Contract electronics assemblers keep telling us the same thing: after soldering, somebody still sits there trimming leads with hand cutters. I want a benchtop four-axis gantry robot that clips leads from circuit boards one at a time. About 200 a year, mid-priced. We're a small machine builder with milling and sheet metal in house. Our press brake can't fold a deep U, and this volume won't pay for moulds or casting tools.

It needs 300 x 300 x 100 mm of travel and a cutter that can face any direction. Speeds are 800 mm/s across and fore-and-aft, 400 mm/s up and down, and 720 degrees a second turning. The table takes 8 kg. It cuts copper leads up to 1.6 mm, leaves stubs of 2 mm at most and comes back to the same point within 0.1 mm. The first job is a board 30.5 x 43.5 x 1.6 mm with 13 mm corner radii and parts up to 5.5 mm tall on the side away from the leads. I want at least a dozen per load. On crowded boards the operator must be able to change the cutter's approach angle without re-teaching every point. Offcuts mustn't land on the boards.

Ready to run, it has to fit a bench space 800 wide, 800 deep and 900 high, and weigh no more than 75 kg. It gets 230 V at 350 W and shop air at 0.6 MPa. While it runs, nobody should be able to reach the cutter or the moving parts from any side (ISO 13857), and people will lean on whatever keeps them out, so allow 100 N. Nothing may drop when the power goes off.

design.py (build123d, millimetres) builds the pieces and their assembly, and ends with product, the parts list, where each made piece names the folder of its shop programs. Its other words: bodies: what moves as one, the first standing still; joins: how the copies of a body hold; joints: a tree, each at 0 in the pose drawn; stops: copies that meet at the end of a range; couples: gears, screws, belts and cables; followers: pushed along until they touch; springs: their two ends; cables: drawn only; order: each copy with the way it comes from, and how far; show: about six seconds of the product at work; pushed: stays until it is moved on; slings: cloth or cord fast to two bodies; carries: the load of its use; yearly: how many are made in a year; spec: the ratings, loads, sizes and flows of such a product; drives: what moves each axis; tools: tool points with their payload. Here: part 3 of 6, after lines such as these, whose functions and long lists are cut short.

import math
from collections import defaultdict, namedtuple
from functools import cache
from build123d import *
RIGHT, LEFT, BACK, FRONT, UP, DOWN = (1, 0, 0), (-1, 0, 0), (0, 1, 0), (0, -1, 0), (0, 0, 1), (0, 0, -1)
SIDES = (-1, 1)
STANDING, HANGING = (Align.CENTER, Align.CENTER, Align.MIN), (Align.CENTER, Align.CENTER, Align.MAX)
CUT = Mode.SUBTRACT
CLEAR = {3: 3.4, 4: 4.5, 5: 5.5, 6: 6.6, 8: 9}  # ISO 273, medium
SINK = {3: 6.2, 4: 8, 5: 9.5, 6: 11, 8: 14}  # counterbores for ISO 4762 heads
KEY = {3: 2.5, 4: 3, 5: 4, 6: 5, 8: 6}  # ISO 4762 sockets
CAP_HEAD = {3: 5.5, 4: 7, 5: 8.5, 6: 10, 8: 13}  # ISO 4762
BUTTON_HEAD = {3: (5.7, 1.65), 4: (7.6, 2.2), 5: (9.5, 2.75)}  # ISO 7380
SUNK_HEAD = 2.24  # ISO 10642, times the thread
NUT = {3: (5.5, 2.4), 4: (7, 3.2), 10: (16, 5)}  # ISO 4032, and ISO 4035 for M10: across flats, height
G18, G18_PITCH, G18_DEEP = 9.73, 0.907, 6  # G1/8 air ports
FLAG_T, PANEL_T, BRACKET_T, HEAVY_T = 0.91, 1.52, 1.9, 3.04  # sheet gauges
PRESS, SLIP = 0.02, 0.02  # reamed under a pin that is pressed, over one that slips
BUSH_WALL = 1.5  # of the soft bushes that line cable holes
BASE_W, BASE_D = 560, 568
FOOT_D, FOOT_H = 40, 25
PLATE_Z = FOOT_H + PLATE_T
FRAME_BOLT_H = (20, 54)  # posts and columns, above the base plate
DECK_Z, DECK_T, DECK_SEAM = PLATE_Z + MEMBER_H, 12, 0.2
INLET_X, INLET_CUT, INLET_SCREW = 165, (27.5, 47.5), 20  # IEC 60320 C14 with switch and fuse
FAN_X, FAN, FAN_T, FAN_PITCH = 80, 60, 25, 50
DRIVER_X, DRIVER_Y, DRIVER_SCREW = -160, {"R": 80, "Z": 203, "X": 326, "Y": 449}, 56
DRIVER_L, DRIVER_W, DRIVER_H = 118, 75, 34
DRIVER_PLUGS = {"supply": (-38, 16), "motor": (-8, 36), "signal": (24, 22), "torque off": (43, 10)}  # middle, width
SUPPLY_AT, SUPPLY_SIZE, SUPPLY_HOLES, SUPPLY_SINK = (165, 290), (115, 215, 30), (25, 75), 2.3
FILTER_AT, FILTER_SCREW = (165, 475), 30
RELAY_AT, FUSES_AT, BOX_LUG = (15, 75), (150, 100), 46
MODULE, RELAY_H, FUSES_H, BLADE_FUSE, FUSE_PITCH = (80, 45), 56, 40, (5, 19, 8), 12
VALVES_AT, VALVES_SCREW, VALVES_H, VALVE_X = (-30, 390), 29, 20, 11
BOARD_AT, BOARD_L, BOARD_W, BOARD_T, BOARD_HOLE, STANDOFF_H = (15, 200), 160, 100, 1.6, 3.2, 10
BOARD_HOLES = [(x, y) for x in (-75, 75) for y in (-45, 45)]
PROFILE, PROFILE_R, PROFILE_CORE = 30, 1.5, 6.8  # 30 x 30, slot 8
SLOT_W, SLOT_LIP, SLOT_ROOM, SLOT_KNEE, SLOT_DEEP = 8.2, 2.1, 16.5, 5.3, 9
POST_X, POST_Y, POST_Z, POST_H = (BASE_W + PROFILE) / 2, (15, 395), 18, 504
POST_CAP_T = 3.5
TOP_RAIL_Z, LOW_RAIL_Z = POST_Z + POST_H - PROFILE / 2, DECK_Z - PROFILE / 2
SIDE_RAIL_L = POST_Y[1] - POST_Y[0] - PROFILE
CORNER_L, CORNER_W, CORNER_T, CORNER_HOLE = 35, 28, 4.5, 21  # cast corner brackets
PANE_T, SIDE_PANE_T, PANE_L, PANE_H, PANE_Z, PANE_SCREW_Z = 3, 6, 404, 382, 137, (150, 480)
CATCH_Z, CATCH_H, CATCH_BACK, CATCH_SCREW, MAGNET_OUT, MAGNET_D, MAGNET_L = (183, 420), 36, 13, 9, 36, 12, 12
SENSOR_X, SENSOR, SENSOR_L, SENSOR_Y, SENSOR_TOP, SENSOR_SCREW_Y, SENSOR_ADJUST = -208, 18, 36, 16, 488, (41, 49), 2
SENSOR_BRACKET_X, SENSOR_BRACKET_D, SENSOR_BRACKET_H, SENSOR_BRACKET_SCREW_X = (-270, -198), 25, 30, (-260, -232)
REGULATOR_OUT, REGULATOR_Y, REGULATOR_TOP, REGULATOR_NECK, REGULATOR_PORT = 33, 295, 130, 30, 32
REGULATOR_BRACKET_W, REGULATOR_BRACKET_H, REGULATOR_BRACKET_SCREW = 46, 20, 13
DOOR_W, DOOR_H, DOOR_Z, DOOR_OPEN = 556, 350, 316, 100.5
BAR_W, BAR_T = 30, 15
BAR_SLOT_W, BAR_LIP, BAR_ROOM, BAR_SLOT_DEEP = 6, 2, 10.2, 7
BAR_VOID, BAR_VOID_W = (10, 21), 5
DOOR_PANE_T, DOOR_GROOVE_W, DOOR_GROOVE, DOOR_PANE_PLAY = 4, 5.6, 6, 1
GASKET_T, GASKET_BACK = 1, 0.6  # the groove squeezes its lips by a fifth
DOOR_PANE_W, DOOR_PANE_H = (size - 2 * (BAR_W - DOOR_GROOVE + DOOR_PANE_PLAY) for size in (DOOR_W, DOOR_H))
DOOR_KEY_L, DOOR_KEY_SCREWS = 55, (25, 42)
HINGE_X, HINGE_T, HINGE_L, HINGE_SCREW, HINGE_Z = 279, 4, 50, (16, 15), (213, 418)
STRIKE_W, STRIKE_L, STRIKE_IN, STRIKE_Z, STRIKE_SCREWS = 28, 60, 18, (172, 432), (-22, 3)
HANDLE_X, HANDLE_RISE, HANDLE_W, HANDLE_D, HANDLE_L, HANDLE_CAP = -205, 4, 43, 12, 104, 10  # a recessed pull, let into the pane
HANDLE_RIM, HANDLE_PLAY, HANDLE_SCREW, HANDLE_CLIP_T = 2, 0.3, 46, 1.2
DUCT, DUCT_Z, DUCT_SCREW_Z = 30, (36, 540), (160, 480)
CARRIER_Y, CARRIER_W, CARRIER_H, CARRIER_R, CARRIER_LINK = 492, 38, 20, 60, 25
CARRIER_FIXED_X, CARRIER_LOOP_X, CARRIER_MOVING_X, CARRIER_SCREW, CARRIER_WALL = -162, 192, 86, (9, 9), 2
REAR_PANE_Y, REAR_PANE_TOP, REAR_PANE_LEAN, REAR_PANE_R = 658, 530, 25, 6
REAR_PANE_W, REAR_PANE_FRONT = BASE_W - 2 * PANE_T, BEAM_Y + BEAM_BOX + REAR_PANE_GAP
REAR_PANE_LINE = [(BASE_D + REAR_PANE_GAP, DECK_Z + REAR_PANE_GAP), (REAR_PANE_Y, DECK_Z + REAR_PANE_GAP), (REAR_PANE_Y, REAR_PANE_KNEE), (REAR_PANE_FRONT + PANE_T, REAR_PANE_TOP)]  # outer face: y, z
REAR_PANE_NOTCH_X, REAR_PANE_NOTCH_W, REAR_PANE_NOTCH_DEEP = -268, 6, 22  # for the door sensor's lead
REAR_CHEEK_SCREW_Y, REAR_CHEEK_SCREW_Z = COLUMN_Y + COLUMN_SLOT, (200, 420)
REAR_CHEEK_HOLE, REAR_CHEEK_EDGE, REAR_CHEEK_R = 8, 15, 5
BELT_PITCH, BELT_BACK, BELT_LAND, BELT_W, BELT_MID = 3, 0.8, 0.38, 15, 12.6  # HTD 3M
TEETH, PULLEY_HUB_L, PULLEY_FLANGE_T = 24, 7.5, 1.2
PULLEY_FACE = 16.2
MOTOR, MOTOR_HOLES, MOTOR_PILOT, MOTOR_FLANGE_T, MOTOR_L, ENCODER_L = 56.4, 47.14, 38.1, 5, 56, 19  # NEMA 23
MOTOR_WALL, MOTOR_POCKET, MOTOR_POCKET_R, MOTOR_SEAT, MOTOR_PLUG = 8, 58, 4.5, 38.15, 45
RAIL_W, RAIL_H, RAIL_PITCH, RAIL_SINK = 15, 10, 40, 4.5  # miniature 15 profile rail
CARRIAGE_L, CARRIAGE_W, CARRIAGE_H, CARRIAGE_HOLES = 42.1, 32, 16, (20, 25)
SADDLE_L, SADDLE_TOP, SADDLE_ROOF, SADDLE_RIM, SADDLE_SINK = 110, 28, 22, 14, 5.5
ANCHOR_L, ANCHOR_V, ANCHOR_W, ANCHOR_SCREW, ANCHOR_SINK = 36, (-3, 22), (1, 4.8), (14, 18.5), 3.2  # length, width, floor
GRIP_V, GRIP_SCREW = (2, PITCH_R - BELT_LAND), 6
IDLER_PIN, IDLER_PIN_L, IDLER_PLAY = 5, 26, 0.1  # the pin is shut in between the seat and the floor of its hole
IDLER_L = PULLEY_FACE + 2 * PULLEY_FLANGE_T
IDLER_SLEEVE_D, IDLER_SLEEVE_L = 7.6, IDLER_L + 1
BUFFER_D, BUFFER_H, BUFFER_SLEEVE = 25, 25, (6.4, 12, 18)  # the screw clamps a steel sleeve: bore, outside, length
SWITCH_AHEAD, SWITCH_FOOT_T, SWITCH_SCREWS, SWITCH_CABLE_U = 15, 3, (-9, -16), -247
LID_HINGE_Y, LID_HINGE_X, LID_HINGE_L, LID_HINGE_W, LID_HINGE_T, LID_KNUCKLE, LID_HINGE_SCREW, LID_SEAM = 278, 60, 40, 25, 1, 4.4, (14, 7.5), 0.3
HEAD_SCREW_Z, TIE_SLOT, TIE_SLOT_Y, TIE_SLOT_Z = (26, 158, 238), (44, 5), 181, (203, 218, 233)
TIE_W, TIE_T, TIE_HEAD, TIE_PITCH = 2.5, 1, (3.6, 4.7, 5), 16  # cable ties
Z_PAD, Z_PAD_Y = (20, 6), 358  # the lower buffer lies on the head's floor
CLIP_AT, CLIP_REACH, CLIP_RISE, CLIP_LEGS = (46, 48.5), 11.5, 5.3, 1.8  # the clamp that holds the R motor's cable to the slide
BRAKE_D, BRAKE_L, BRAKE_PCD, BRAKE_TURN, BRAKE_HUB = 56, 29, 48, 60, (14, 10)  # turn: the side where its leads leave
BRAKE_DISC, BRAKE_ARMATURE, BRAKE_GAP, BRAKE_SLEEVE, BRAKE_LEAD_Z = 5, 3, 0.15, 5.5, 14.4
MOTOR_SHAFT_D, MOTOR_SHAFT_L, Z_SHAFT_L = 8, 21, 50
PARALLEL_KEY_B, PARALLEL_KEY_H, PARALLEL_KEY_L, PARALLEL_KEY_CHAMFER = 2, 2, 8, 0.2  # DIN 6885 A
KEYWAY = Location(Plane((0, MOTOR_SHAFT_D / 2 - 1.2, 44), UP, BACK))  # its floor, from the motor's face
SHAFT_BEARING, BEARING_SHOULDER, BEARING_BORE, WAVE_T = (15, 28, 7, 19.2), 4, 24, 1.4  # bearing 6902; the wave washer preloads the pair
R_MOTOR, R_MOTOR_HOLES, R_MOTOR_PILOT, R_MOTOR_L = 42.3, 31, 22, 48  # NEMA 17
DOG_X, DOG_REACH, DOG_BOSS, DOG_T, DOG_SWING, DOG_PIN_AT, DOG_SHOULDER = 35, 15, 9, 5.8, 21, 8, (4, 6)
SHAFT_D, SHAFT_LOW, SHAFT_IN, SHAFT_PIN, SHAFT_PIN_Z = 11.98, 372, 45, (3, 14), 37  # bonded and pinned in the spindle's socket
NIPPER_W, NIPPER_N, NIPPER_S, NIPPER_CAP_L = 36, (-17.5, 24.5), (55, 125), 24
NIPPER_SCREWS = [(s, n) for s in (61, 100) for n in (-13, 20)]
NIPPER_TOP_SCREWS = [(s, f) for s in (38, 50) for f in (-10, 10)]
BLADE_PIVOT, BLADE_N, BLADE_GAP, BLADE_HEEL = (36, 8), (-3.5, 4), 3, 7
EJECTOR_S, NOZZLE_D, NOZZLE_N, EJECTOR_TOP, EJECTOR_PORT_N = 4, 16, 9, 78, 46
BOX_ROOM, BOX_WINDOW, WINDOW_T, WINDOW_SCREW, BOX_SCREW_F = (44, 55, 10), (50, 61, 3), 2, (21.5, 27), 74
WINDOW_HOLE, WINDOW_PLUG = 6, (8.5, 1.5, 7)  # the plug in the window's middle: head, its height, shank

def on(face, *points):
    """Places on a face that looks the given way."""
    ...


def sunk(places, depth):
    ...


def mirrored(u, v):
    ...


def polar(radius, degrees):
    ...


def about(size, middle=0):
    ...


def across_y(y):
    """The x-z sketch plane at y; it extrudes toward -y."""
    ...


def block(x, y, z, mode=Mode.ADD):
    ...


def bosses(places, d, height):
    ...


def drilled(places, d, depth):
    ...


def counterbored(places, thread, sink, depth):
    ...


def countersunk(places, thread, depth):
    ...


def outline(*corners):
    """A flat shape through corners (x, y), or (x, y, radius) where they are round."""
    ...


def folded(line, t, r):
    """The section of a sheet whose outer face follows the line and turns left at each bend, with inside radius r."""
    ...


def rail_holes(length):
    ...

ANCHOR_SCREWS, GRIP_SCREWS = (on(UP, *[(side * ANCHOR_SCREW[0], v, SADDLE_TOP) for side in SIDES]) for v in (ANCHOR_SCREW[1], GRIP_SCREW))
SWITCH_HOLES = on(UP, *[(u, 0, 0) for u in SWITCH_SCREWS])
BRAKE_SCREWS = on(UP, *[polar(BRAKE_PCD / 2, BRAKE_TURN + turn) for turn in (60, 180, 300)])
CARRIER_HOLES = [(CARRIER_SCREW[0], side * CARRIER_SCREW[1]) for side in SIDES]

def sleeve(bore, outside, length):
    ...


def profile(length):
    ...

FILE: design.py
@cache
def make_rear_post():
    """Origin: middle of the foot; +x is the outside."""
    with BuildPart() as post:
        add(profile(POST_H))
        counterbored(on(RIGHT, *[(PROFILE / 2, 0, PLATE_Z + h - POST_Z) for h in FRAME_BOLT_H]), 6, SLOT_DEEP, PROFILE)
    return post.part


@cache
def make_front_post():
    with BuildPart() as post:
        add(make_rear_post())
        counterbored(on(RIGHT, (PROFILE / 2, 0, TOP_RAIL_Z - POST_Z)), 8, SLOT_DEEP, PROFILE)
    return post.part


@cache
def make_front_rail():
    with BuildPart() as rail:
        add(profile(BASE_W))
        drilled(on(DOWN, (0, 0, 0)) + on(UP, (0, 0, BASE_W)), 8, 22)
    return rail.part


@cache
def make_side_rail():
    return profile(SIDE_RAIL_L)


@cache
def make_side_pane():
    """Origin: middle of the lower edge."""
    with BuildPart() as pane:
        with BuildSketch():
            with Locations((0, PANE_H / 2)):
                RectangleRounded(PANE_L, PANE_H, 2)
            with Locations(*[(y - sum(POST_Y) / 2, z - PANE_Z) for y in POST_Y for z in PANE_SCREW_Z]):
                Circle(CLEAR[6] / 2, mode=CUT)
        extrude(amount=SIDE_PANE_T)
    return pane.part

@cache
def make_rear_pane():
    """Floor, back and leaning top of the rear guard. Origin: on the bench, under the middle of the base's front edge."""
    with BuildPart() as pane:
        with BuildSketch(Plane.YZ):
            add(folded(REAR_PANE_LINE, PANE_T, REAR_PANE_R))
        extrude(amount=REAR_PANE_W / 2, both=True)
        with BuildSketch(Plane((REAR_PANE_NOTCH_X, *REAR_PANE_LINE[-1]), RIGHT, (0, *polar(1, REAR_PANE_LEAN)))):
            SlotOverall(2 * REAR_PANE_NOTCH_DEEP, REAR_PANE_NOTCH_W, rotation=90)
        extrude(amount=2 * PANE_T, both=True, mode=CUT)
    return pane.part


@cache
def make_rear_pane_cheek():
    """Solvent cemented on an end of the rear pane; it stands on the member, and its flap lies inside the column. Origin as the pane's."""
    knee, top = REAR_PANE_LINE[2:]
    bend, flap_y, flap_z = REAR_PANE_R + PANE_T, REAR_CHEEK_SCREW_Y - REAR_CHEEK_EDGE, REAR_CHEEK_SCREW_Z[1] + REAR_CHEEK_EDGE
    with BuildPart() as cheek:
        with BuildSketch(Plane.YZ):
            add(outline((flap_y, DECK_Z, REAR_CHEEK_R), (REAR_PANE_Y, DECK_Z, bend), (*knee, bend), top, (REAR_PANE_FRONT, REAR_PANE_TOP),
                        (REAR_PANE_FRONT, flap_z, REAR_CHEEK_R), (flap_y, flap_z, REAR_CHEEK_R)))
            with Locations(*[(REAR_CHEEK_SCREW_Y, z) for z in REAR_CHEEK_SCREW_Z]):
                Circle(REAR_CHEEK_HOLE / 2, mode=CUT)
        extrude(amount=PANE_T / 2, both=True)
    return cheek.part


@cache
def make_catch_plate():
    """Holds a door magnet out from the left post. Origin: on the post's slot."""
    with BuildPart() as plate:
        with BuildSketch():
            add(outline((-CATCH_BACK, -CATCH_H / 2, 2), (PROFILE / 2, -CATCH_H / 2), (MAGNET_OUT + 6, -4, 4), (MAGNET_OUT + 6, 4, 4), (PROFILE / 2, CATCH_H / 2), (-CATCH_BACK, CATCH_H / 2, 2)))
            with GridLocations(0, 2 * CATCH_SCREW, 1, 2):
                Circle(CLEAR[5] / 2, mode=CUT)
            with Locations((MAGNET_OUT, 0)):
                Circle(CLEAR[4] / 2, mode=CUT)
        extrude(amount=HEAVY_T)
    return plate.part


@cache
def make_sensor_bracket():
    """Origin: over the sensor, in the plane of the front rail's rear face."""
    left, right = (x - SENSOR_X for x in SENSOR_BRACKET_X)
    with BuildPart() as bracket:
        with BuildSketch(Plane.YZ.offset(left)):
            add(folded([(0, SENSOR_BRACKET_H), (0, 0), (SENSOR_BRACKET_D, 0)], BRACKET_T, BRACKET_T))
        extrude(amount=right - left)
        drilled(on(FRONT, *[(x - SENSOR_X, 0, TOP_RAIL_Z - SENSOR_TOP) for x in SENSOR_BRACKET_SCREW_X]), CLEAR[5], BRACKET_T)
        with BuildSketch():
            with Locations(*[(0, y - PROFILE) for y in SENSOR_SCREW_Y]):
                SlotCenterToCenter(SENSOR_ADJUST, CLEAR[3], rotation=90)
        extrude(amount=BRACKET_T, mode=CUT)
    return bracket.part


@cache
def make_regulator_bracket():
    """Origin: on the rail's outer face, level with the regulator's top."""
    reach = REGULATOR_OUT + REGULATOR_BRACKET_W / 2
    with BuildPart() as bracket:
        with BuildSketch(Plane.XZ):
            add(folded([(0, -REGULATOR_BRACKET_H), (0, HEAVY_T), (-reach, HEAVY_T)], HEAVY_T, HEAVY_T))
        extrude(amount=REGULATOR_BRACKET_W / 2, both=True)
        fillet(bracket.edges().filter_by(Axis.Z).group_by(Axis.X)[0], 20)
        drilled(on(DOWN, (-REGULATOR_OUT, 0, 0)), REGULATOR_NECK + 0.5, HEAVY_T)
        drilled(on(RIGHT, *[(0, side * REGULATOR_BRACKET_SCREW, LOW_RAIL_Z - REGULATOR_TOP) for side in SIDES]), CLEAR[5], HEAVY_T)
    return bracket.part


@cache
def door_section():
    """x runs in from the door's outer edge, y across its thickness."""
    with BuildSketch() as section:
        with Locations((BAR_W / 2, 0)):
            RectangleRounded(BAR_W, BAR_T, 0.5)
        for start, end, width in ((0, BAR_LIP, BAR_SLOT_W), (BAR_LIP, BAR_SLOT_DEEP, BAR_ROOM), (*BAR_VOID, BAR_VOID_W), (BAR_W - DOOR_GROOVE, BAR_W, DOOR_GROOVE_W)):
            with Locations(((start + end) / 2, 0)):
                Rectangle(end - start, width, mode=CUT)
    return section.sketch


def door_bar(length):
    """Mitred at both ends. Origin: middle of the outer edge."""
    with BuildPart() as bar:
        with BuildSketch():
            add(door_section())
        extrude(amount=length / 2, both=True)
        with BuildSketch(Plane.XZ):
            add(outline((0, -length / 2), (BAR_W, BAR_W - length / 2), (BAR_W, length / 2 - BAR_W), (0, length / 2)))
        extrude(amount=BAR_T, both=True, mode=Mode.INTERSECT)
    return bar.part


@cache
def make_door_rail():
    return door_bar(DOOR_W)


@cache
def make_hinge_stile():
    with BuildPart() as stile:
        add(door_bar(DOOR_H))
        drilled(on(BACK, *[(DOOR_W / 2 - HINGE_X + HINGE_SCREW[0], BAR_T / 2, z + side * HINGE_SCREW[1] - DOOR_Z) for z in HINGE_Z for side in SIDES]), 5, BAR_T / 2)
    return stile.part


@cache
def make_catch_stile():
    with BuildPart() as stile:
        add(door_bar(DOOR_H))
        drilled(on(BACK, *[(STRIKE_IN, BAR_T / 2, z + side * up - DOOR_Z) for side, z in zip(SIDES, STRIKE_Z) for up in STRIKE_SCREWS]), 3, BAR_T / 2)
    return stile.part


@cache
def make_door_pane():
    with BuildPart() as pane:
        with BuildSketch():
            RectangleRounded(DOOR_PANE_W, DOOR_PANE_H, 2)
            with Locations((HANDLE_X, HANDLE_RISE)):
                RectangleRounded(HANDLE_W - 2 * HANDLE_RIM + HANDLE_PLAY, HANDLE_L - 2 * HANDLE_RIM + HANDLE_PLAY, 2, mode=CUT)
        extrude(amount=DOOR_PANE_T)
    return pane.part


@cache
def make_strike_plate():
    with BuildPart() as plate:
        with BuildSketch():
            RectangleRounded(STRIKE_W, STRIKE_L, 3)
        extrude(amount=HEAVY_T)
        countersunk(on(UP, *[(0, y, HEAVY_T) for y in STRIKE_SCREWS]), 3, HEAVY_T)
    return plate.part


@cache
def make_controller_board():
    with BuildPart() as board:
        with BuildSketch():
            Rectangle(BOARD_L, BOARD_W)
            with Locations(*BOARD_HOLES):
                Circle(BOARD_HOLE / 2, mode=CUT)
        extrude(amount=BOARD_T)
    return board.part


# ================================================================ Bought parts, to their catalogue sizes
def turned(*corners):
    """Revolves a half section (radius, z) about z."""
    revolve(Plane.XZ * outline(*corners), Axis.Z)


def hexagon(flats, z, height, mode=Mode.ADD):
    with BuildSketch() as shape:
        RegularPolygon(flats / 2, 6, major_radius=False)
    extrude(Pos(0, 0, z) * shape.sketch, amount=height, mode=mode)


def shank(m, length, top=0):
    return [(0, -length), (0.39 * m, -length), (m / 2, 0.12 * m - length), (m / 2, top)]


@cache
def make_cap_screw(m, length):
    r = CAP_HEAD[m] / 2
    with BuildPart() as screw:
        turned(*shank(m, length), (r, 0), (r, 0.9 * m), (r - 0.1 * m, m), (0, m))
        hexagon(KEY[m], m, -0.55 * m, CUT)
    return screw.part


@cache
def make_button_screw(m, length):
    d, h = BUTTON_HEAD[m]
    with BuildPart() as screw:
        with BuildSketch(Plane.XZ):
            with BuildLine():
                Polyline((0.21 * d, h), (0, h), *shank(m, length), (d / 2, 0), (d / 2, 0.15 * h))
                RadiusArc((d / 2, 0.15 * h), (0.21 * d, h), -0.6 * d)
            make_face()
        revolve(axis=Axis.Z)
        hexagon((m + 1) / 2, h, -0.6 * h, CUT)
    return screw.part


@cache
def make_sunk_screw(m, length):
    r = SUNK_HEAD * m / 2
    with BuildPart() as screw:
        turned(*shank(m, length, m / 2 - r), (r, 0), (0, 0))
        hexagon((m + 1) / 2, 0, -0.4 * m, CUT)
    return screw.part


@cache
def make_set_screw(m, length):
    with BuildPart() as screw:
        turned(*shank(m, length), (0, 0))
        hexagon(m / 2, 0, -0.45 * m, CUT)
    return screw.part


@cache
def make_shoulder_screw():
    """Origin: on the face that its shoulder seats on."""
    d, length = DOG_SHOULDER
    with BuildPart() as screw:
        turned(*shank(3, 7, -1.5), (1.15, -1.5), (1.15, 0), (d / 2, 0), (d / 2, length), (3.5, length), (3.5, length + 3, 0.3), (0, length + 3))
        hexagon(2, length + 3, -2, CUT)
    return screw.part


@cache
def make_hole_plug():
    """Four barbed fingers snap behind the panel; its head seats on z = 0."""
    (head, height, length), r = WINDOW_PLUG, WINDOW_HOLE / 2 - 0.05
    with BuildPart() as plug:
        turned((0, 0), (r - 1, 0), (r - 1, -length), (r - 0.5, -length), (r + 0.35, -WINDOW_T - 0.6), (r, -WINDOW_T), (r, 0), (head / 2, 0), (head / 2, height, 0.5), (0, height))
        with Locations((0, 0, -0.8)):
            with PolarLocations(r, 4):
                Box(r, 1.2, length, align=HANGING, mode=CUT)
    return plug.part


def nut(m, flats, height):
    with BuildPart() as piece:
        hexagon(flats, 0, height)
        Hole(m / 2)
    return piece.part


@cache
def make_nut(m):
    return nut(m, *NUT[m])


@cache
def make_lock_nut():
    """M4, with a nylon insert."""
    with BuildPart() as piece:
        hexagon(NUT[4][0], 0, NUT[4][1])
        turned((0, 0), (3.3, 0), (3.3, 5, 0.5), (0, 5))
        Hole(2)
    return piece.part


@cache
def make_panel_nut():
    return nut(16, 18, 3)


@cache
def make_pin(d, length):
    with BuildPart() as pin:
        Cylinder(d / 2, length, align=STANDING)
        chamfer(pin.edges().filter_by(GeomType.CIRCLE), 0.1 * d)
    return pin.part


@cache
def make_spring_pin():
    """ISO 8752, as it sits in its hole. Origin: its middle."""
    d, length = SHAFT_PIN
    with BuildPart() as pin:
        Cylinder(d / 2, length)
        chamfer(pin.edges().filter_by(GeomType.CIRCLE), 0.3)
        Hole(0.3 * d)
        block(about(0.36), (0, d), about(length), CUT)
    return pin.part


@cache
def make_wave_washer():
    """Three waves, at their working height."""
    t, turns = 0.3, range(0, 360, 10)
    rims = [Edge.make_spline([(*polar(d / 2, turn), (WAVE_T - t) / 2 * (1 + math.cos(math.radians(3 * turn)))) for turn in turns], periodic=True) for d in (23, 27.6)]
    with BuildPart() as washer:
        extrude(Face.make_surface_from_curves(*rims), amount=t, dir=UP)
    return washer.part


@cache
def make_bush(hole, length):
    """Soft, and pushed into a cable hole; its flange seats on z = 0."""
    r, bore = hole / 2 + 0.1, hole / 2 - BUSH_WALL
    with BuildPart() as bush:
        turned((bore, -length), (r - 0.5, -length), (r, 1 - length), (r, 0), (r + BUSH_WALL, 0), (r + BUSH_WALL, BUSH_WALL, 0.5), (bore, BUSH_WALL, 1))
    return bush.part


@cache
def make_cable_clamp():
    """Origin: on the seat, under its screw; the cable runs along x."""
    with BuildPart() as clip:
        with BuildSketch(Plane.YZ):
            with Locations((-CLIP_REACH, CLIP_RISE)):
                Circle(CLIP_RISE)
            add(outline((-CLIP_REACH, 0), (6, 0), (6, CLIP_LEGS), (-CLIP_REACH, CLIP_LEGS)))
            with Locations((-CLIP_REACH, CLIP_RISE)):
                Circle(3, mode=CUT)
        extrude(amount=6, both=True)
        drilled(on(DOWN, (0, 0, 0)), 5.3, CLIP_LEGS)
    return clip.part


@cache
def make_cable_tie():
    """Closed round the hood's web between two slots, at x = 0, and round the two air tubes that lie beside it along y."""
    reach, grip, web_h = 12, 2.9, TIE_SLOT_Z[2] - TIE_SLOT_Z[1] - TIE_SLOT[1]
    corners = [(PANEL_T, -web_h / 2, 0), (PANEL_T, web_h / 2, 0), (-reach, grip, 2.8), (-reach, -grip, 2.8)]
    with BuildPart() as tie:
        with BuildSketch(Plane.XZ):
            add(outline(*[(x + math.copysign(TIE_T, x), z + math.copysign(TIE_T, z), r + TIE_T) for x, z, r in corners]))
            add(outline(*corners), mode=CUT)
        extrude(amount=TIE_W / 2, both=True)
        block((-reach - 0.5 - TIE_HEAD[0], -reach - 0.5), about(TIE_HEAD[1]), about(TIE_HEAD[2]))
    return tie.part


@cache
def make_ring(bore, outside, length):
    return sleeve(bore, outside, length)


def raceway(bearing, play):
    """The face between a ball bearing's rings."""
    r, width = bearing[3] / 2, bearing[2]
    low, high = about(width / 3 - 2 * play, width / 2)
    return [(r + 6 * play, width), (r + 6 * play, high), (r - 0.4 + play, high), (r - 0.4 + play, low), (r + 6 * play, low), (r + 6 * play, 0)]


@cache
def make_inner_ring(bearing):
    with BuildPart() as ring:
        turned((bearing[0] / 2, 0), (bearing[0] / 2, bearing[2]), *raceway(bearing, 0))
    return ring.part


@cache
def make_outer_ring(bearing):
    with BuildPart() as ring:
        turned((bearing[1] / 2, 0), (bearing[1] / 2, bearing[2]), *raceway(bearing, 0.04))
    return ring.part


@cache
def make_hammer_nut():
    """Drawn turned; the slot runs along x and the lips lie on z = 0."""
    with BuildPart() as piece:
        with BuildSketch(Plane.YZ):
            add(outline((-8, 0), (-8, -2.4), (-6.2, -4.2), (6.2, -4.2), (8, -2.4), (8, 0)))
        extrude(amount=3.9, both=True)
        with BuildSketch():
            add(outline((-3.9, -8, 3.5), (3.9, -8), (3.9, 8, 3.5), (-3.9, 8)))
        extrude(amount=-4.2, mode=Mode.INTERSECT)
        with BuildSketch():
            add(outline((-3.9, -3.9, 3.5), (3.9, -3.9), (3.9, 3.9, 3.5), (-3.9, 3.9)))
        extrude(amount=1.6)
        Hole(2.5)
    return piece.part


def rail_section(play):
    w, n, h = RAIL_W / 2 + play, 6.3 + play, RAIL_H
    half = [(w, -play), (w, 0.45 * h), (n, 0.58 * h), (n, 0.68 * h), (w, 0.8 * h), (w, 0.95 * h + play), (w - 0.5, h + play)]
    return outline(*half, *[(-y, z) for y, z in half[::-1]])


@cache
def make_rail(length):
    with BuildPart() as rail:
        with BuildSketch(Plane.YZ):
            add(rail_section(0))
        extrude(amount=length / 2, both=True)
        with Locations(*[(u, 0, RAIL_H) for u in rail_holes(length)]):
            CounterBoreHole(1.75, 3, RAIL_SINK)
    return rail.part


@cache
def make_carriage():
    with BuildPart() as carriage:
        block(about(26.7), about(CARRIAGE_W), (4, CARRIAGE_H))
        block(about(CARRIAGE_L), about(CARRIAGE_W - 1), (4, CARRIAGE_H - 0.6))  # end caps with their wipers
        with BuildSketch(Plane.YZ):
            add(rail_section(0.15))
        extrude(amount=CARRIAGE_L, both=True, mode=CUT)
        drilled(on(UP, *[(u, v, CARRIAGE_H) for u, v in mirrored(CARRIAGE_HOLES[0] / 2, CARRIAGE_HOLES[1] / 2)]), 3, 4)
    return carriage.part


@cache
def make_buffer():
    with BuildPart() as buffer:
        r, seat = BUFFER_SLEEVE[1] / 2, BUFFER_SLEEVE[2]
        turned((r, 0), (BUFFER_D / 2, 0), (BUFFER_D / 2, BUFFER_H, 1), (SINK[6] / 2, BUFFER_H), (SINK[6] / 2, seat), (r, seat))
    return buffer.part


@cache
def make_buffer_pad():
    """Its sticky face lies on z = 0."""
    d, height = Z_PAD
    with BuildPart() as pad:
        turned((0, 0), (d / 2, 0), (0.42 * d, -height), (0, -height))
    return pad.part


@cache
def make_motor_stator():
    """NEMA 23; its face lies on z = 0."""
    with BuildPart() as stator:
        with BuildSketch():
            RectangleRounded(MOTOR, MOTOR, 4.6)
        extrude(amount=-MOTOR_L)
        with BuildSketch(Plane.XY.offset(-MOTOR_FLANGE_T)):
            with GridLocations(MOTOR_HOLES + 5, MOTOR_HOLES + 5, 2, 2):
                RectangleRounded(14.6, 14.6, 4.8)
        extrude(amount=-MOTOR_L, mode=CUT)
        bosses([Pos()], MOTOR_PILOT, 1.6)
        drilled(on(UP, *mirrored(MOTOR_HOLES / 2, MOTOR_HOLES / 2)), 5.1, MOTOR_FLANGE_T)
        drilled([Pos(0, 0, 1.6)], 8.1, MOTOR_L)
        drilled([Pos(0, 0, -12)], 32.4, 32)
        block((MOTOR / 2, MOTOR / 2 + 8), about(16), about(10, -MOTOR_PLUG))  # keyed socket for windings and encoder
    return stator.part


def motor_shaft(d, inside_l, length, flat_to, core_d, core_l):
    with BuildPart() as shaft:
        turned((0, -inside_l), (d / 2, -inside_l), (d / 2, length - 0.4), (d / 2 - 0.4, length), (0, length))
        bosses([Pos(0, 0, -13 - core_l)], core_d, core_l)
        block((d / 2 - 0.5, d), about(d), (3, flat_to), CUT)
    return shaft.part


@cache
def make_motor_rotor():
    return motor_shaft(MOTOR_SHAFT_D, MOTOR_L - 2, MOTOR_SHAFT_L, MOTOR_SHAFT_L, 32, 30)


@cache
def make_parallel_key_key():
    with BuildPart() as key:
        with BuildSketch():
            SlotOverall(PARALLEL_KEY_L, PARALLEL_KEY_B)
        extrude(amount=PARALLEL_KEY_H)
        chamfer(key.faces().sort_by(Axis.Z)[0].edges() + key.faces().sort_by(Axis.Z)[-1].edges(), PARALLEL_KEY_CHAMFER)
    return key.part


@cache
def make_z_rotor():
    """Its long shaft has a flat for the pulley and a keyway for the brake."""
    with BuildPart() as rotor:
        add(motor_shaft(MOTOR_SHAFT_D, MOTOR_L - 2, Z_SHAFT_L, MOTOR_SHAFT_L, 32, 30))
        with BuildSketch(Plane(KEYWAY)):
            SlotOverall(PARALLEL_KEY_L, PARALLEL_KEY_B)
        extrude(amount=PARALLEL_KEY_H, mode=CUT)
    return rotor.part


@cache
def make_brake_body():
    """The coil, on three sleeves. Origin: on the friction plate."""
    low = BRAKE_DISC + BRAKE_ARMATURE + BRAKE_GAP
    with BuildPart() as body:
        turned((BRAKE_HUB[0] / 2 + 0.5, low), (BRAKE_D / 2, low), (BRAKE_D / 2, BRAKE_L, 0.5), (17, BRAKE_L), (17, BRAKE_L - 0.8), (BRAKE_HUB[0] / 2 + 0.5, BRAKE_L - 0.8))
        bosses(BRAKE_SCREWS, BRAKE_SLEEVE, low)
        drilled(sunk(BRAKE_SCREWS, -BRAKE_L), 3.2, BRAKE_L)
    return body.part


@cache
def make_brake_armature():
    with BuildPart() as armature:
        with BuildSketch(Plane.XY.offset(BRAKE_DISC)):
            Circle(BRAKE_D / 2 - 0.5)
            Circle(BRAKE_HUB[0] / 2 + 0.5, mode=CUT)
            with Locations(*[at.position for at in BRAKE_SCREWS]):
                Circle(BRAKE_SLEEVE / 2 + 0.2, mode=CUT)
        extrude(amount=BRAKE_ARMATURE)
    return armature.part


@cache
def make_brake_disc():
    with BuildPart() as disc:
        bosses([Pos()], BRAKE_PCD - BRAKE_SLEEVE - 2, BRAKE_DISC)
        bosses([Pos()], *BRAKE_HUB)
        Hole(MOTOR_SHAFT_D / 2 + 0.01)
        block(about(PARALLEL_KEY_B), (0, MOTOR_SHAFT_D / 2 + 1), (0, BRAKE_HUB[1]), CUT)
    return disc.part


def encoder(width, corner, z):
    with BuildPart() as case:
        with BuildSketch(Plane.XY.offset(-z)) as plan:
            Rectangle(width, width)
            chamfer(plan.vertices(), corner)
        extrude(amount=-ENCODER_L)
        chamfer(case.edges().group_by(Axis.Z)[0], 1.5)
    return case.part


@cache
def make_motor_encoder():
    return encoder(MOTOR, 16, MOTOR_L)


@cache
def make_r_stator():
    """NEMA 17; its face lies on z = 0."""
    with BuildPart() as stator:
        with BuildSketch() as plan:
            Rectangle(R_MOTOR, R_MOTOR)
            chamfer(plan.vertices(), 4)
        extrude(amount=-R_MOTOR_L)
        bosses([Pos()], R_MOTOR_PILOT, 2)
        drilled(on(UP, *mirrored(R_MOTOR_HOLES / 2, R_MOTOR_HOLES / 2)), 3, 4.5)
        drilled([Pos(0, 0, 2)], 5.1, R_MOTOR_L)
        drilled([Pos(0, 0, -12)], 22.4, 26)
        block(about(16), (R_MOTOR / 2, R_MOTOR / 2 + 7), about(10, 8 - R_MOTOR_L))  # keyed socket for windings and encoder
    return stator.part


@cache
def make_r_rotor():
    return motor_shaft(5, R_MOTOR_L - 3, 24, 24, 22, 24)


@cache
def make_r_encoder():
    return encoder(R_MOTOR, 4, R_MOTOR_L)


def pitch_radius(teeth):
    return teeth * BELT_PITCH / (2 * math.pi)


def toothed_wheel(teeth, face, z):
    rim = pitch_radius(teeth) - BELT_LAND
    with BuildSketch() as toothed:
        Circle(rim)
        with PolarLocations(rim - 0.33, teeth, 180 / teeth):
            Circle(0.95, mode=CUT)
    extrude(Pos(0, 0, z + PULLEY_FLANGE_T) * toothed.sketch, amount=face)
    bosses([Pos(0, 0, z), Pos(0, 0, z + PULLEY_FLANGE_T + face)], 2 * rim + 3.84, PULLEY_FLANGE_T)


@cache
def make_pulley(teeth, face, bore, hub, screw):
    """HTD 3M, with two set screws in its hub."""
    with BuildPart() as pulley:
        bosses([Pos()], hub, PULLEY_HUB_L)
        toothed_wheel(teeth, face, PULLEY_HUB_L)
        Hole(bore / 2 + 0.01)
        drilled(on(RIGHT, (hub / 2, 0, PULLEY_HUB_L / 2)) + on(BACK, (0, hub / 2, PULLEY_HUB_L / 2)), screw, hub / 2)
    return pulley.part


@cache
def make_idler():
    """With the outer rings of its two bearings. Origin: its middle."""
    with BuildPart() as idler:
        toothed_wheel(TEETH, PULLEY_FACE, -IDLER_L / 2)
        Hole(IDLER_SLEEVE_D / 2 + 0.05)
        Cylinder(IDLER_SLEEVE_D / 2 + 1.05, IDLER_L / 2 + 0.1, mode=CUT)
    return idler.part


@cache
def make_idler_sleeve():
    with BuildPart() as core:
        Cylinder(IDLER_SLEEVE_D / 2, IDLER_SLEEVE_L)
        Cylinder(IDLER_SLEEVE_D / 2 + 1, IDLER_L / 2)
        Hole((IDLER_PIN + SLIP) / 2)
    return core.part


@cache
def make_belt(teeth, centres, width):
    """HTD 3M round two wheels, the first at the origin."""
    a, b = (pitch_radius(count) for count in teeth)
    lean = math.asin((a - b) / centres)
    normal, wraps, run = Vector(math.sin(lean), math.cos(lean)), (a * (math.pi / 2 + lean), b * (math.pi / 2 - lean)), centres * math.cos(lean)
    count, sink = round(2 * (sum(wraps) + run) / BELT_PITCH), BELT_LAND + 0.3

    def tooth(way):
        if way < wraps[0]:
            return polar(a - sink, 180 - math.degrees(way / a))
        if way < wraps[0] + run:
            return tuple(normal * (a - sink) + Vector(normal.Y, -normal.X) * (way - wraps[0]))[:2]
        x, y = polar(b - sink, math.degrees((sum(wraps) + run - way) / b))
        return centres + x, y

    upper = [tooth((2 * k + 1) * (sum(wraps) + run) / count) for k in range((count + 1) // 2)]
    with BuildPart() as belt:
        with BuildSketch():
            for off, mode in ((BELT_BACK, Mode.ADD), (-BELT_LAND, CUT)):
                p, q = normal * (a + off), Vector(centres, 0) + normal * (b + off)
                with BuildLine():
                    Line(p, q)
                    ThreePointArc(q, (centres + b + off, 0), (q.X, -q.Y))
                    Line((q.X, -q.Y), (p.X, -p.Y))
                    ThreePointArc((p.X, -p.Y), (-a - off, 0), p)
                make_face(mode=mode)
            with Locations(*upper, *[(x, -y) for x, y in upper if y > 0.1]):
                Circle(0.85)
        extrude(amount=width / 2, both=True)
    return belt.part


def make_drive_belt(drive):
    # Cut from the roll and threaded through the idler's fork; its two ends meet in the grip, six teeth each. Drawn closed
    return make_belt((TEETH, TEETH), drive.pulley - drive.idler, BELT_W)


@cache
def make_belt_grip():
    with BuildPart() as grip:
        block(about(ANCHOR_L), GRIP_V, (ANCHOR_W[1], SADDLE_ROOF))
        with Locations((0, GRIP_V[1] - 0.33, SADDLE_ROOF)):
            with GridLocations(BELT_PITCH, 0, ANCHOR_L // BELT_PITCH, 1):
                Hole(0.95)
        drilled(sunk(GRIP_SCREWS, SADDLE_TOP - SADDLE_ROOF), 3, 9)
    return grip.part


@cache
def make_home_switch():
    """A slotted optical switch. Origin: on the seat, under its beam."""
    with BuildPart() as switch:
        block(about(6.4), about(13.4), (0, 24))
        block(about(6.4), about(5), (15, 24), CUT)
        block((-20, 0), about(10), (0, SWITCH_FOOT_T))
        drilled(sunk(SWITCH_HOLES, -SWITCH_FOOT_T), 3.3, SWITCH_FOOT_T)
    return switch.part


@cache
def make_carrier():
    """The cable carrier as it lies. Origin: underside of its fixed end."""
    loop, moving = CARRIER_LOOP_X - CARRIER_FIXED_X, CARRIER_MOVING_X - CARRIER_FIXED_X
    low, mid, high = (CARRIER_H / 2 + k * CARRIER_R for k in range(3))
    links = [Location((x, low), 0) for x in range(loop, CARRIER_LINK, -CARRIER_LINK)] + [Location((x, high), 180) for x in range(loop, moving + CARRIER_LINK, -CARRIER_LINK)]
    links += [Location((loop, mid), k * 180 / 8) * Pos(0, -CARRIER_R) for k in range(1, 8)]
    with BuildPart() as carrier:
        for wall, side, mode in ((0, 0, Mode.ADD), (CARRIER_WALL, 3, CUT)):
            half = CARRIER_H / 2 - wall
            with BuildSketch(Plane.XZ):
                with Locations((loop, mid)):
                    Circle(CARRIER_R + half)
                    Circle(CARRIER_R - half, mode=CUT)
                    Rectangle(2 * loop, 4 * CARRIER_R, align=(Align.MAX, Align.CENTER), mode=CUT)
                for start, z in ((0, low), (moving, high)):
                    with Locations(((start + loop) / 2, z)):
                        Rectangle(loop - start, 2 * half)
            extrude(amount=CARRIER_W / 2 - side, both=True, mode=mode)
        with BuildSketch(Plane.XZ):
            with Locations(*[at * Pos(0, -CARRIER_H / 2) for at in links]):
                Rectangle(2, 6)  # the gaps between links
        extrude(amount=CARRIER_W, both=True, mode=CUT)
        drilled([Location(Plane((at.position.X, side * CARRIER_W / 2, at.position.Y), z_dir=(0, side, 0))) for at in links for side in SIDES], 6, 0.8)
        for x, z in ((0, 0), (moving, 2 * CARRIER_R)):
            block((x, x + CARRIER_LINK - 5), about(CARRIER_W - 6), (z + CARRIER_WALL, z + CARRIER_H), CUT)
            drilled(on(DOWN, *[(x + u, v, z) for u, v in CARRIER_HOLES]), CLEAR[4], CARRIER_WALL)
    return carrier.part


@cache
def make_duct():
    """Origin: on the column, at the duct's foot."""
    low, high = DUCT_Z
    with BuildPart() as duct:
        with BuildSketch():
            with Locations((0, DUCT / 2)):
                RectangleRounded(DUCT, DUCT, 1.5)
                Rectangle(DUCT - 3, DUCT - 3, mode=CUT)
        extrude(amount=high - low)
        block((0, DUCT), (5, DUCT - 1.5), (8, 80), CUT)  # broken out where the loom comes in
        places = on(BACK, *[(0, DUCT, z - low) for z in DUCT_SCREW_Z])
        drilled(places, CLEAR[4], DUCT)
        drilled(places, 9, 2)
    return duct.part


@cache
def make_foot():
    with BuildPart() as foot:
        turned((0, -FOOT_H), (16.8, -FOOT_H, 2.4), (FOOT_D / 2, 0), (FOOT_D / 2 - 1, 0), (FOOT_D / 2 - 1, -2), (0, -2))
    return foot.part


@cache
def make_foot_stud():
    with BuildPart() as stud:
        turned((0, -2), (FOOT_D / 2 - 1, -2), (FOOT_D / 2 - 1, 0), (4, 0), (4, 22.2), (3.2, 23), (0, 23))
    return stud.part


@cache
def make_driver():
    with BuildPart() as driver:
        block(about(DRIVER_W), about(DRIVER_L), (0, 3))
        block(about(DRIVER_W), about(DRIVER_L - 16), (0, DRIVER_H))
        with Locations((-DRIVER_W / 4, 0, DRIVER_H)):
            with GridLocations(6, 0, 5, 1):
                Box(3, DRIVER_L, 16, mode=CUT)  # heat sink
        drilled(on(UP, *[(0, side * DRIVER_SCREW, 3) for side in SIDES]), CLEAR[4], 3)
    return driver.part


@cache
def make_driver_plugs():
    with BuildPart() as plugs:
        block((DRIVER_W / 2, DRIVER_W / 2 + 2), about(DRIVER_L - 20), (12, 26))
        for y, width in DRIVER_PLUGS.values():
            block((DRIVER_W / 2, DRIVER_W / 2 + 12), about(width, y), (12, 26))
    return plugs.part


@cache
def make_power_supply():
    """Its terminals lie at +y."""
    w, length, h = SUPPLY_SIZE
    with BuildPart() as supply:
        block(about(w), (-length / 2, length / 2 - 17), (0, h))
        block(about(w), about(length), (0, 1.5))
        with Locations((0, 26, h)):
            with GridLocations(12, 0, 8, 1):
                Box(4, 100, 4, mode=CUT)
        drilled([Pos(0, 38 - length / 2, h)], FAN, 1)
        drilled(on(DOWN, *mirrored(*SUPPLY_HOLES)), 4, 5)
    return supply.part


@cache
def make_supply_terminals():
    with BuildPart() as strip:
        with Locations((0, SUPPLY_SIZE[1] / 2 - 9.5, 1.5)):
            Box(87, 15, 15.5, align=STANDING)
            with GridLocations(9.5, 0, 10, 1):
                Box(1.5, 15, 23.5, align=STANDING)
            with GridLocations(9.5, 0, 9, 1):
                Cylinder(3.3, 18, align=STANDING)
    return strip.part


@cache
def make_terminal_cover():
    with BuildPart() as cover:
        block(about(87), (SUPPLY_SIZE[1] / 2 - 17, SUPPLY_SIZE[1] / 2), (SUPPLY_SIZE[2] - 1.7, SUPPLY_SIZE[2] - 0.5))
    return cover.part


def lugged_box(width, depth, height, screw, shroud):
    with BuildPart() as case:
        with BuildSketch():
            RectangleRounded(width, depth, 3)
        extrude(amount=height)
        with BuildSketch():
            SlotCenterToCenter(2 * screw, 11)
            with GridLocations(2 * screw, 0, 2, 1):
                Circle(CLEAR[4] / 2, mode=CUT)
        extrude(amount=2)
        block(about(width - 12), about(depth + 2 * shroud), about(12, height / 2))
    return case.part


@cache
def make_mains_filter():
    return lugged_box(48, 50, 30, FILTER_SCREW, 0)


@cache
def make_filter_terminals():
    with BuildPart() as shroud:
        block(about(36), (25, 33), about(12, 15))
    return shroud.part


@cache
def make_safety_relay():
    return lugged_box(*MODULE, RELAY_H, BOX_LUG, 8)


@cache
def make_fuse_block():
    """Its six fuses pull out upward."""
    with BuildPart() as fuses:
        add(lugged_box(*MODULE, FUSES_H, BOX_LUG, 8))
        with Locations((0, 0, FUSES_H)):
            with GridLocations(FUSE_PITCH, 0, 6, 1):
                Box(*BLADE_FUSE, align=STANDING)
    return fuses.part


@cache
def make_manifold():
    with BuildPart() as manifold:
        block(about(70), about(50), (0, VALVES_H))
        drilled(on(UP, *[(side * VALVES_SCREW, 0, VALVES_H) for side in SIDES]), CLEAR[4], VALVES_H)
        drilled(on(FRONT, (0, -25, VALVES_H / 2)) + on(BACK, *[(side * VALVE_X, 25, VALVES_H / 2) for side in SIDES]), G18, 8)
        bosses(on(RIGHT, (35, 14, VALVES_H / 2)), 11, 12)  # silencer
    return manifold.part


@cache
def make_valve():
    with BuildPart() as valve:
        block(about(18), (-34, 27), (0, 27))
        block(about(17.6), (-60, -34), (1, 27))  # coil
        block(about(12), (-56, -40), (27, 35))  # its plug
    return valve.part


@cache
def make_fitting():
    with BuildPart() as fitting:
        turned((2.25, -G18_DEEP), (G18 / 2, -G18_DEEP), (G18 / 2, 0), (5.9, 0), (5.9, 15.9), (5.3, 16.5), (4, 16.5), (4, 13), (4.6, 13), (4.6, 10.5), (3.1, 10.5), (3.1, 2), (2.25, 2))
        hexagon(13, 0, 2)
        Hole(2.25)
    return fitting.part


@cache
def make_fitting_collar():
    with BuildPart() as collar:
        turned((3.1, 12), (4.5, 12), (4.5, 13), (4, 13), (4, 16.5), (5.5, 16.5), (5.5, 20), (3.1, 20))
    return collar.part


@cache
def make_standoff():
    with BuildPart() as standoff:
        hexagon(5.5, 0, STANDOFF_H)
        Cylinder(1.5, 6, align=HANGING)
        drilled([Pos(0, 0, STANDOFF_H)], 3, 7)
    return standoff.part


@cache
def make_ring_terminal():
    with BuildPart() as terminal:
        with BuildSketch():
            Circle(4)
            Rectangle(4, 12, align=(Align.CENTER, Align.MIN))
            Circle(2.15, mode=CUT)
        extrude(amount=1)
        block(about(5), (8, 18), (0, 5))
    return terminal.part

@cache
def make_inlet():
    """Its flange seats on z = 0; the switch is at +y."""
    with BuildPart() as inlet:
        with BuildSketch():
            RectangleRounded(31, 51.5, 2)
            SlotCenterToCenter(2 * INLET_SCREW, 10)
        extrude(amount=3)
        with BuildSketch():
            RectangleRounded(INLET_CUT[0] - 0.4, INLET_CUT[1] - 0.4, 2.3)
        extrude(amount=-24)
        with BuildSketch(Plane.XY.offset(3)):
            add(outline((-12.3, -21.8), (12.3, -21.8), (12.3, -10.2), (7.3, -5.2), (-7.3, -5.2), (-12.3, -10.2)))
        extrude(amount=-16.5, mode=CUT)
        with Locations((-7, -15.5, -15), (7, -15.5, -15), (0, -11.5, -15)):
            Box(1.5, 4, 34)  # pins, and their tabs behind
        block(about(19.2), about(13, 14), (-3, 3), CUT)
        block(about(23), about(7), (3, 3.8))  # fuse drawer
        countersunk(on(UP, *[(side * INLET_SCREW, 0, 3) for side in SIDES]), 3, 3)
    return inlet.part


@cache
def make_inlet_rocker():
    with BuildPart() as rocker:
        with BuildSketch(across_y(14)):
            add(outline((-8.8, 3.8), (0, 3.8), (8.8, 6.5), (8.2, -3), (-8.2, -3)))
        extrude(amount=6.3, both=True)
    return rocker.part


@cache
def make_fan_frame():
    with BuildPart() as frame:
        with BuildSketch(Plane.XY, Plane.XY.offset(FAN_T - 4)):
            RectangleRounded(FAN, FAN, 4.2)
        extrude(amount=4)
        bosses([Pos()], FAN - 0.4, FAN_T)
        bosses(on(UP, *mirrored(FAN_PITCH / 2, FAN_PITCH / 2)), 8, FAN_T)
        Hole(28.5)
        bosses([Pos()], 31, 3)
        block(about(FAN - 2), about(4), (0, 3))
        block(about(4), about(FAN - 2), (0, 3))
        drilled(on(DOWN, *mirrored(FAN_PITCH / 2, FAN_PITCH / 2)), 4.3, FAN_T)
    return frame.part


@cache
def make_fan_rotor():
    with BuildPart() as rotor:
        bosses([Pos(0, 0, 3)], 31, FAN_T - 4)
        with Locations(*[Rot(0, 0, k * 360 / 7) * Location((20, 0, 14), (40, 0, 0)) for k in range(7)]):
            Box(14, 1.2, 22)
    return rotor.part


@cache
def make_socket():
    """GX16; the panel's back lies on z = 0."""
    with BuildPart() as socket:
        turned((0, -7.5), (8, -7.5), (8, -2.5), (9.5, -2.5), (9.5, 0), (8, 0), (8, 11.5), (6.6, 11.5), (6.6, 1), (0, 1))
        with PolarLocations(3.8, 5):
            Cylinder(0.75, 21)
    return socket.part


@cache
def make_button_body():
    with BuildPart() as body:
        turned((0, -26), (7, -26), (7, -15), (8, -15), (8, 0), (9, 0), (9, 1.2), (8.2, 2), (6.1, 2), (6.1, -3), (0, -3))
        with Locations((0, 0, -29.5)):
            with GridLocations(8, 0, 2, 1):
                Box(0.5, 2.8, 7)
    return body.part


@cache
def make_button_cap():
    with BuildPart() as cap:
        turned((0, -0.5), (6, -0.5), (6, 2.3, 0.4), (0, 2.3))
    return cap.part


@cache
def make_stop_body():
    with BuildPart() as body:
        turned((0, -28), (7.5, -28), (7.5, -9.5), (8, -9.5), (8, 0), (10, 0), (10, 3.5, 1), (6.6, 3.5), (6.6, -2), (0, -2))
        with Locations((0, 0, -31)):
            with GridLocations(8, 8, 2, 2):
                Box(2.8, 0.5, 6)
    return body.part


@cache
def make_stop_head():
    with BuildPart() as head:
        turned((0, 2), (6.5, 2), (6.5, 7.5), (13.5, 7.5, 1), (13.5, 18, 4), (0, 20.5))
    return head.part


def hinge_leaf(length, width, t, knuckle, screws, m, fixed):
    """One leaf of a butt hinge on z = 0, its pin along y; the fixed leaf lies toward +x."""
    r, way, middle = knuckle / 2, 1 if fixed else -1, length / 3
    spans = [(-length / 2, -middle / 2 - 0.1), (middle / 2 + 0.1, length / 2)] if fixed else [about(middle)]
    holes = on(UP, *[(way * screws[0], side * screws[1], t) for side in SIDES])
    with BuildPart() as leaf:
        with BuildSketch():
            add(outline((way * (r + 0.2), -length / 2), (way * width / 2, -length / 2, r / 2), (way * width / 2, length / 2, r / 2), (way * (r + 0.2), length / 2)))
        extrude(amount=t)
        for start, end in spans:
            block((0, way * (r + 0.2)), (start, end), (0, t))
            bosses(on(BACK, (0, start, r)), knuckle, end - start)
        if fixed:
            bosses(on(BACK, (0, -length / 2, r)), r, length)
        else:
            drilled(on(FRONT, (0, -length / 2, r)), r + 0.05, length)
        if t > m / 2:
            countersunk(holes, m, t)
        else:
            drilled(holes, CLEAR[m], t)
    return leaf.part


@cache
def make_door_hinge(fixed):
    return hinge_leaf(HINGE_L, HINGE_L, HINGE_T, 2 * HINGE_T, HINGE_SCREW, 5, fixed)


@cache
def make_lid_hinge(fixed):
    return hinge_leaf(LID_HINGE_L, LID_HINGE_W - 2, LID_HINGE_T, LID_KNUCKLE, LID_HINGE_SCREW[::-1], 3, fixed)


@cache
def make_door_gasket():
    """A soft U round the pane's edge, drawn unsqueezed. Origin: the pane's."""
    lip = DOOR_GROOVE - DOOR_PANE_PLAY
    with BuildPart() as gasket:
        with BuildSketch(Plane.XY.offset(-GASKET_T)):
            RectangleRounded(DOOR_PANE_W + 2 * GASKET_BACK, DOOR_PANE_H + 2 * GASKET_BACK, 2 + GASKET_BACK)
            Rectangle(DOOR_PANE_W - 2 * lip, DOOR_PANE_H - 2 * lip, mode=CUT)
        extrude(amount=DOOR_PANE_T + 2 * GASKET_T)
        with BuildSketch():
            RectangleRounded(DOOR_PANE_W, DOOR_PANE_H, 2)
        extrude(amount=DOOR_PANE_T, mode=CUT)
    return gasket.part


def handle_section():
    """Its rim lies on z = 0 and its body goes through the pane."""
    half = [(HANDLE_W / 2, HANDLE_RIM, 1.5), (HANDLE_W / 2, 0), (HANDLE_W / 2 - HANDLE_RIM, 0), (HANDLE_W / 2 - HANDLE_RIM, -HANDLE_D, 5)]
    return outline(*half, *[(-x, *rest) for x, *rest in half[::-1]])


@cache
def make_handle_grip():
    with BuildPart() as grip:
        with BuildSketch(Plane.XZ):
            add(handle_section())
            add(outline((-7, HANDLE_RIM), (-7, 0), (-17.5, 0, 1), (-17.5, 2 - HANDLE_D, 3), (17.5, 2 - HANDLE_D, 3), (17.5, HANDLE_RIM)), mode=CUT)  # room for the fingers
        extrude(amount=HANDLE_L / 2 - HANDLE_CAP, both=True)
    return grip.part


HANDLE_SCREWS = on(DOWN, (0, HANDLE_SCREW, -HANDLE_D))


@cache
def make_handle_cap():
    """Origin: the handle's middle."""
    with BuildPart() as cap:
        with BuildSketch(across_y(HANDLE_L / 2)):
            add(handle_section())
        extrude(amount=HANDLE_CAP)
        with BuildSketch():
            RectangleRounded(HANDLE_W + 1, HANDLE_L + 1, 1)
            RectangleRounded(HANDLE_W - 2 * HANDLE_RIM, HANDLE_L - 2 * HANDLE_RIM, 2, mode=CUT)
        extrude(amount=-HANDLE_D, mode=CUT)
        drilled(HANDLE_SCREWS, 4, 9)
    return cap.part


@cache
def make_handle_clip():
    """Its leg bears on the back of the pane. Origin: the handle's middle."""
    end = HANDLE_L / 2 - HANDLE_RIM + HANDLE_PLAY
    with BuildPart() as clip:
        block(about(9), (HANDLE_SCREW - 4, end + HANDLE_CLIP_T), (-HANDLE_D - HANDLE_CLIP_T, -HANDLE_D))
        block(about(9), (end, end + HANDLE_CLIP_T), (-HANDLE_D, -DOOR_PANE_T))
        drilled(sunk(HANDLE_SCREWS, -HANDLE_CLIP_T), CLEAR[4], HANDLE_CLIP_T)
    return clip.part


DOOR_KEY_HOLES = on(LEFT, *[(0, 0, up) for up in DOOR_KEY_SCREWS]) + on(DOWN, *[(along, 0, 0) for along in DOOR_KEY_SCREWS])


@cache
def make_door_key():
    """Lies in the slots of two mitred bars. Origin: the door's corner."""
    inner = BAR_SLOT_DEEP - 0.4
    with BuildPart() as key:
        with BuildSketch(Plane.XZ):
            add(outline((BAR_LIP, BAR_LIP), (DOOR_KEY_L, BAR_LIP), (DOOR_KEY_L, inner), (inner, inner), (inner, DOOR_KEY_L), (BAR_LIP, DOOR_KEY_L)))
        extrude(amount=BAR_ROOM / 2 - 0.1, both=True)
        drilled(DOOR_KEY_HOLES, 4, BAR_SLOT_DEEP)
    return key.part


CORNER_SCREWS = [Location(Plane((CORNER_HOLE, 0, CORNER_T), RIGHT, UP)), Location(Plane((CORNER_T, 0, CORNER_HOLE), UP, RIGHT))]


@cache
def make_corner_bracket():
    with BuildPart() as bracket:
        with BuildSketch(Plane.XZ):
            add(outline((0, 0), (CORNER_L, 0), (CORNER_L, CORNER_T), (CORNER_T, CORNER_L), (0, CORNER_L)))
        extrude(amount=CORNER_W / 2, both=True)
        block((CORNER_T, CORNER_L), about(CORNER_W - 6), (CORNER_T, CORNER_L), CUT)
        drilled(CORNER_SCREWS, CLEAR[5], CORNER_T)
    return bracket.part


@cache
def make_post_cap():
    with BuildPart() as cap:
        with BuildSketch():
            RectangleRounded(PROFILE, PROFILE, PROFILE_R)
        extrude(amount=POST_CAP_T)
        chamfer(cap.edges().group_by(Axis.Z)[-1], 0.6)
        Cylinder(PROFILE_CORE / 2 + PRESS, 8, align=HANGING)
        with PolarLocations(PROFILE / 2 - 1, 4):
            Box(2, SLOT_W - 0.4, 3, align=HANGING)
    return cap.part


@cache
def make_slot_cover(length):
    half = [(5, 0.6), (5, 0), (4, 0), (4, -SLOT_LIP), (4.5, -SLOT_LIP), (3.6, -4), (3.2, -4), (3.2, -0.2)]
    with BuildPart() as strip:
        with BuildSketch(Plane.YZ):
            add(outline(*half, *[(-y, z) for y, z in half[::-1]]))
        extrude(amount=length / 2, both=True)
    return strip.part


@cache
def make_magnet():
    with BuildPart() as magnet:
        turned((2, 0), (MAGNET_D / 2, 0), (MAGNET_D / 2, -MAGNET_L, 0.5), (0, -MAGNET_L), (0, -8), (2, -8))
    return magnet.part


@cache
def make_door_sensor():
    """Origin: on its top, in the plane of the front rail's rear face."""
    with BuildPart() as sensor:
        block(about(SENSOR), (SENSOR_Y - PROFILE, SENSOR_Y + SENSOR_L - PROFILE), (-SENSOR, 0))
        fillet(sensor.edges().filter_by(Axis.Y), 2.5)
        drilled(on(UP, *[(0, y - PROFILE, 0) for y in SENSOR_SCREW_Y]), 3, 8)
    return sensor.part


REGULATOR_PORTS = on(FRONT, (0, -21, -REGULATOR_PORT)) + on(BACK, (0, 21, -REGULATOR_PORT)) + on(LEFT, (-19, 0, -REGULATOR_PORT))


@cache
def make_regulator():
    with BuildPart() as regulator:
        neck = REGULATOR_NECK / 2
        turned((0, -58), (19, -58, 4), (19, 0), (neck, 0), (neck, 9), (11, 9), (11, 10), (13.5, 10), (13, 35, 3), (0, 35))
        bosses(on(BACK, (0, -21, -REGULATOR_PORT)), 24, 42)
        bosses(on(LEFT, (0, 0, -REGULATOR_PORT)), 16, 19)
        drilled(REGULATOR_PORTS, G18, 8)
    return regulator.part


@cache
def make_gauge():
    with BuildPart() as gauge:
        turned((0, -G18_DEEP), (G18 / 2, -G18_DEEP), (G18 / 2, 0), (6, 0), (6, 10), (21, 10, 2), (21, 35), (19.5, 35), (19.5, 32), (0, 32))
    return gauge.part


@cache
def make_gauge_dial():
    with BuildPart() as dial:
        bosses([Pos(0, 0, 32)], 39, 1)
        block((-2, 15), about(1), (33, 33.5))
    return dial.part


NIPPER_PLUGS = on(BACK, *[(45, NIPPER_W / 2, n) for n in (-11, 12)])
NIPPER_BORE, NIPPER_PORT = on(RIGHT, *[(NIPPER_S[1] + s, 0, sum(NIPPER_N) / 2) for s in (0, NIPPER_CAP_L)])
EJECTOR_PORT = on(RIGHT, (14, 0, EJECTOR_PORT_N))[0]


@cache
def make_nipper_body():
    low, high = NIPPER_N
    with BuildPart() as body:
        with BuildSketch(Plane.XZ):
            add(outline((NIPPER_S[1], low), (NIPPER_S[1], high), (32, high, 2), (29, 14, 3), (22, 10), (22, -6), (36, -10.5, 4), (43, low, 2)))
        extrude(amount=NIPPER_W / 2, both=True)
        block((0, NIPPER_S[0] - 2), about(NIPPER_W), (BLADE_N[0] - 0.05, BLADE_N[1] + 0.05), CUT)
        bosses(on(UP, *[(BLADE_PIVOT[0], side * BLADE_PIVOT[1], BLADE_N[0] - 1) for side in SIDES]), 5, 10)
        drilled(on(BACK, *[(s, NIPPER_W / 2, n) for s, n in NIPPER_SCREWS]) + on(UP, *[(s, f, high) for s, f in NIPPER_TOP_SCREWS]), 3, 7)
        drilled(NIPPER_PLUGS, 4, 6)
        drilled([NIPPER_BORE], 30, 8)
    return body.part


@cache
def make_nipper_cap():
    with BuildPart() as cap:
        with BuildSketch(Plane.YZ.offset(NIPPER_S[1])):
            with Locations((0, sum(NIPPER_N) / 2)):
                RectangleRounded(NIPPER_W, NIPPER_N[1] - NIPPER_N[0], 11)
        extrude(amount=NIPPER_CAP_L)
        chamfer(cap.edges().group_by(Axis.X)[-1], 1.5)
        bosses(sunk([NIPPER_BORE], 7), 30, 7)
        drilled([NIPPER_PORT], G18, 8)
    return cap.part


@cache
def make_front_blade():
    """Its edge is ground to lie flat on the board, and is bevelled from the outside."""
    (low, high), gap, pivot = BLADE_N, BLADE_GAP / 2, BLADE_PIVOT[0]
    edge = Vector(BLADE_HEEL, -gap * BLADE_HEEL / pivot, low)
    with BuildPart() as blade:
        with BuildSketch(Plane.XY.offset(low)):
            add(outline((0, gap), (12, gap * (pivot - 12) / pivot), (16, 2.2), (30, 1.2), (42, 1.2), (52, 3), (52, 16), (26, 17, 8), (12, 11, 8), (0, 4)))
            with Locations(BLADE_PIVOT):
                Circle(2.53, mode=CUT)
        extrude(amount=high - low)
        with BuildSketch(Plane.XZ):
            add(outline((0, 0), (BLADE_HEEL, low), (52, low), (52, high), (10, high), (0, 1.2)))
        extrude(amount=NIPPER_W, both=True, mode=Mode.INTERSECT)
        with Locations(Location(Plane((0, gap, 0), edge, edge.cross(Vector(0.52, 0.42, 0.74))))):
            Box(30, 26, 8, align=HANGING, mode=CUT)
    return blade.part


@cache
def make_rear_blade():
    with BuildPart() as blade:
        mirror(make_front_blade(), about=Plane.XZ)
    return blade.part
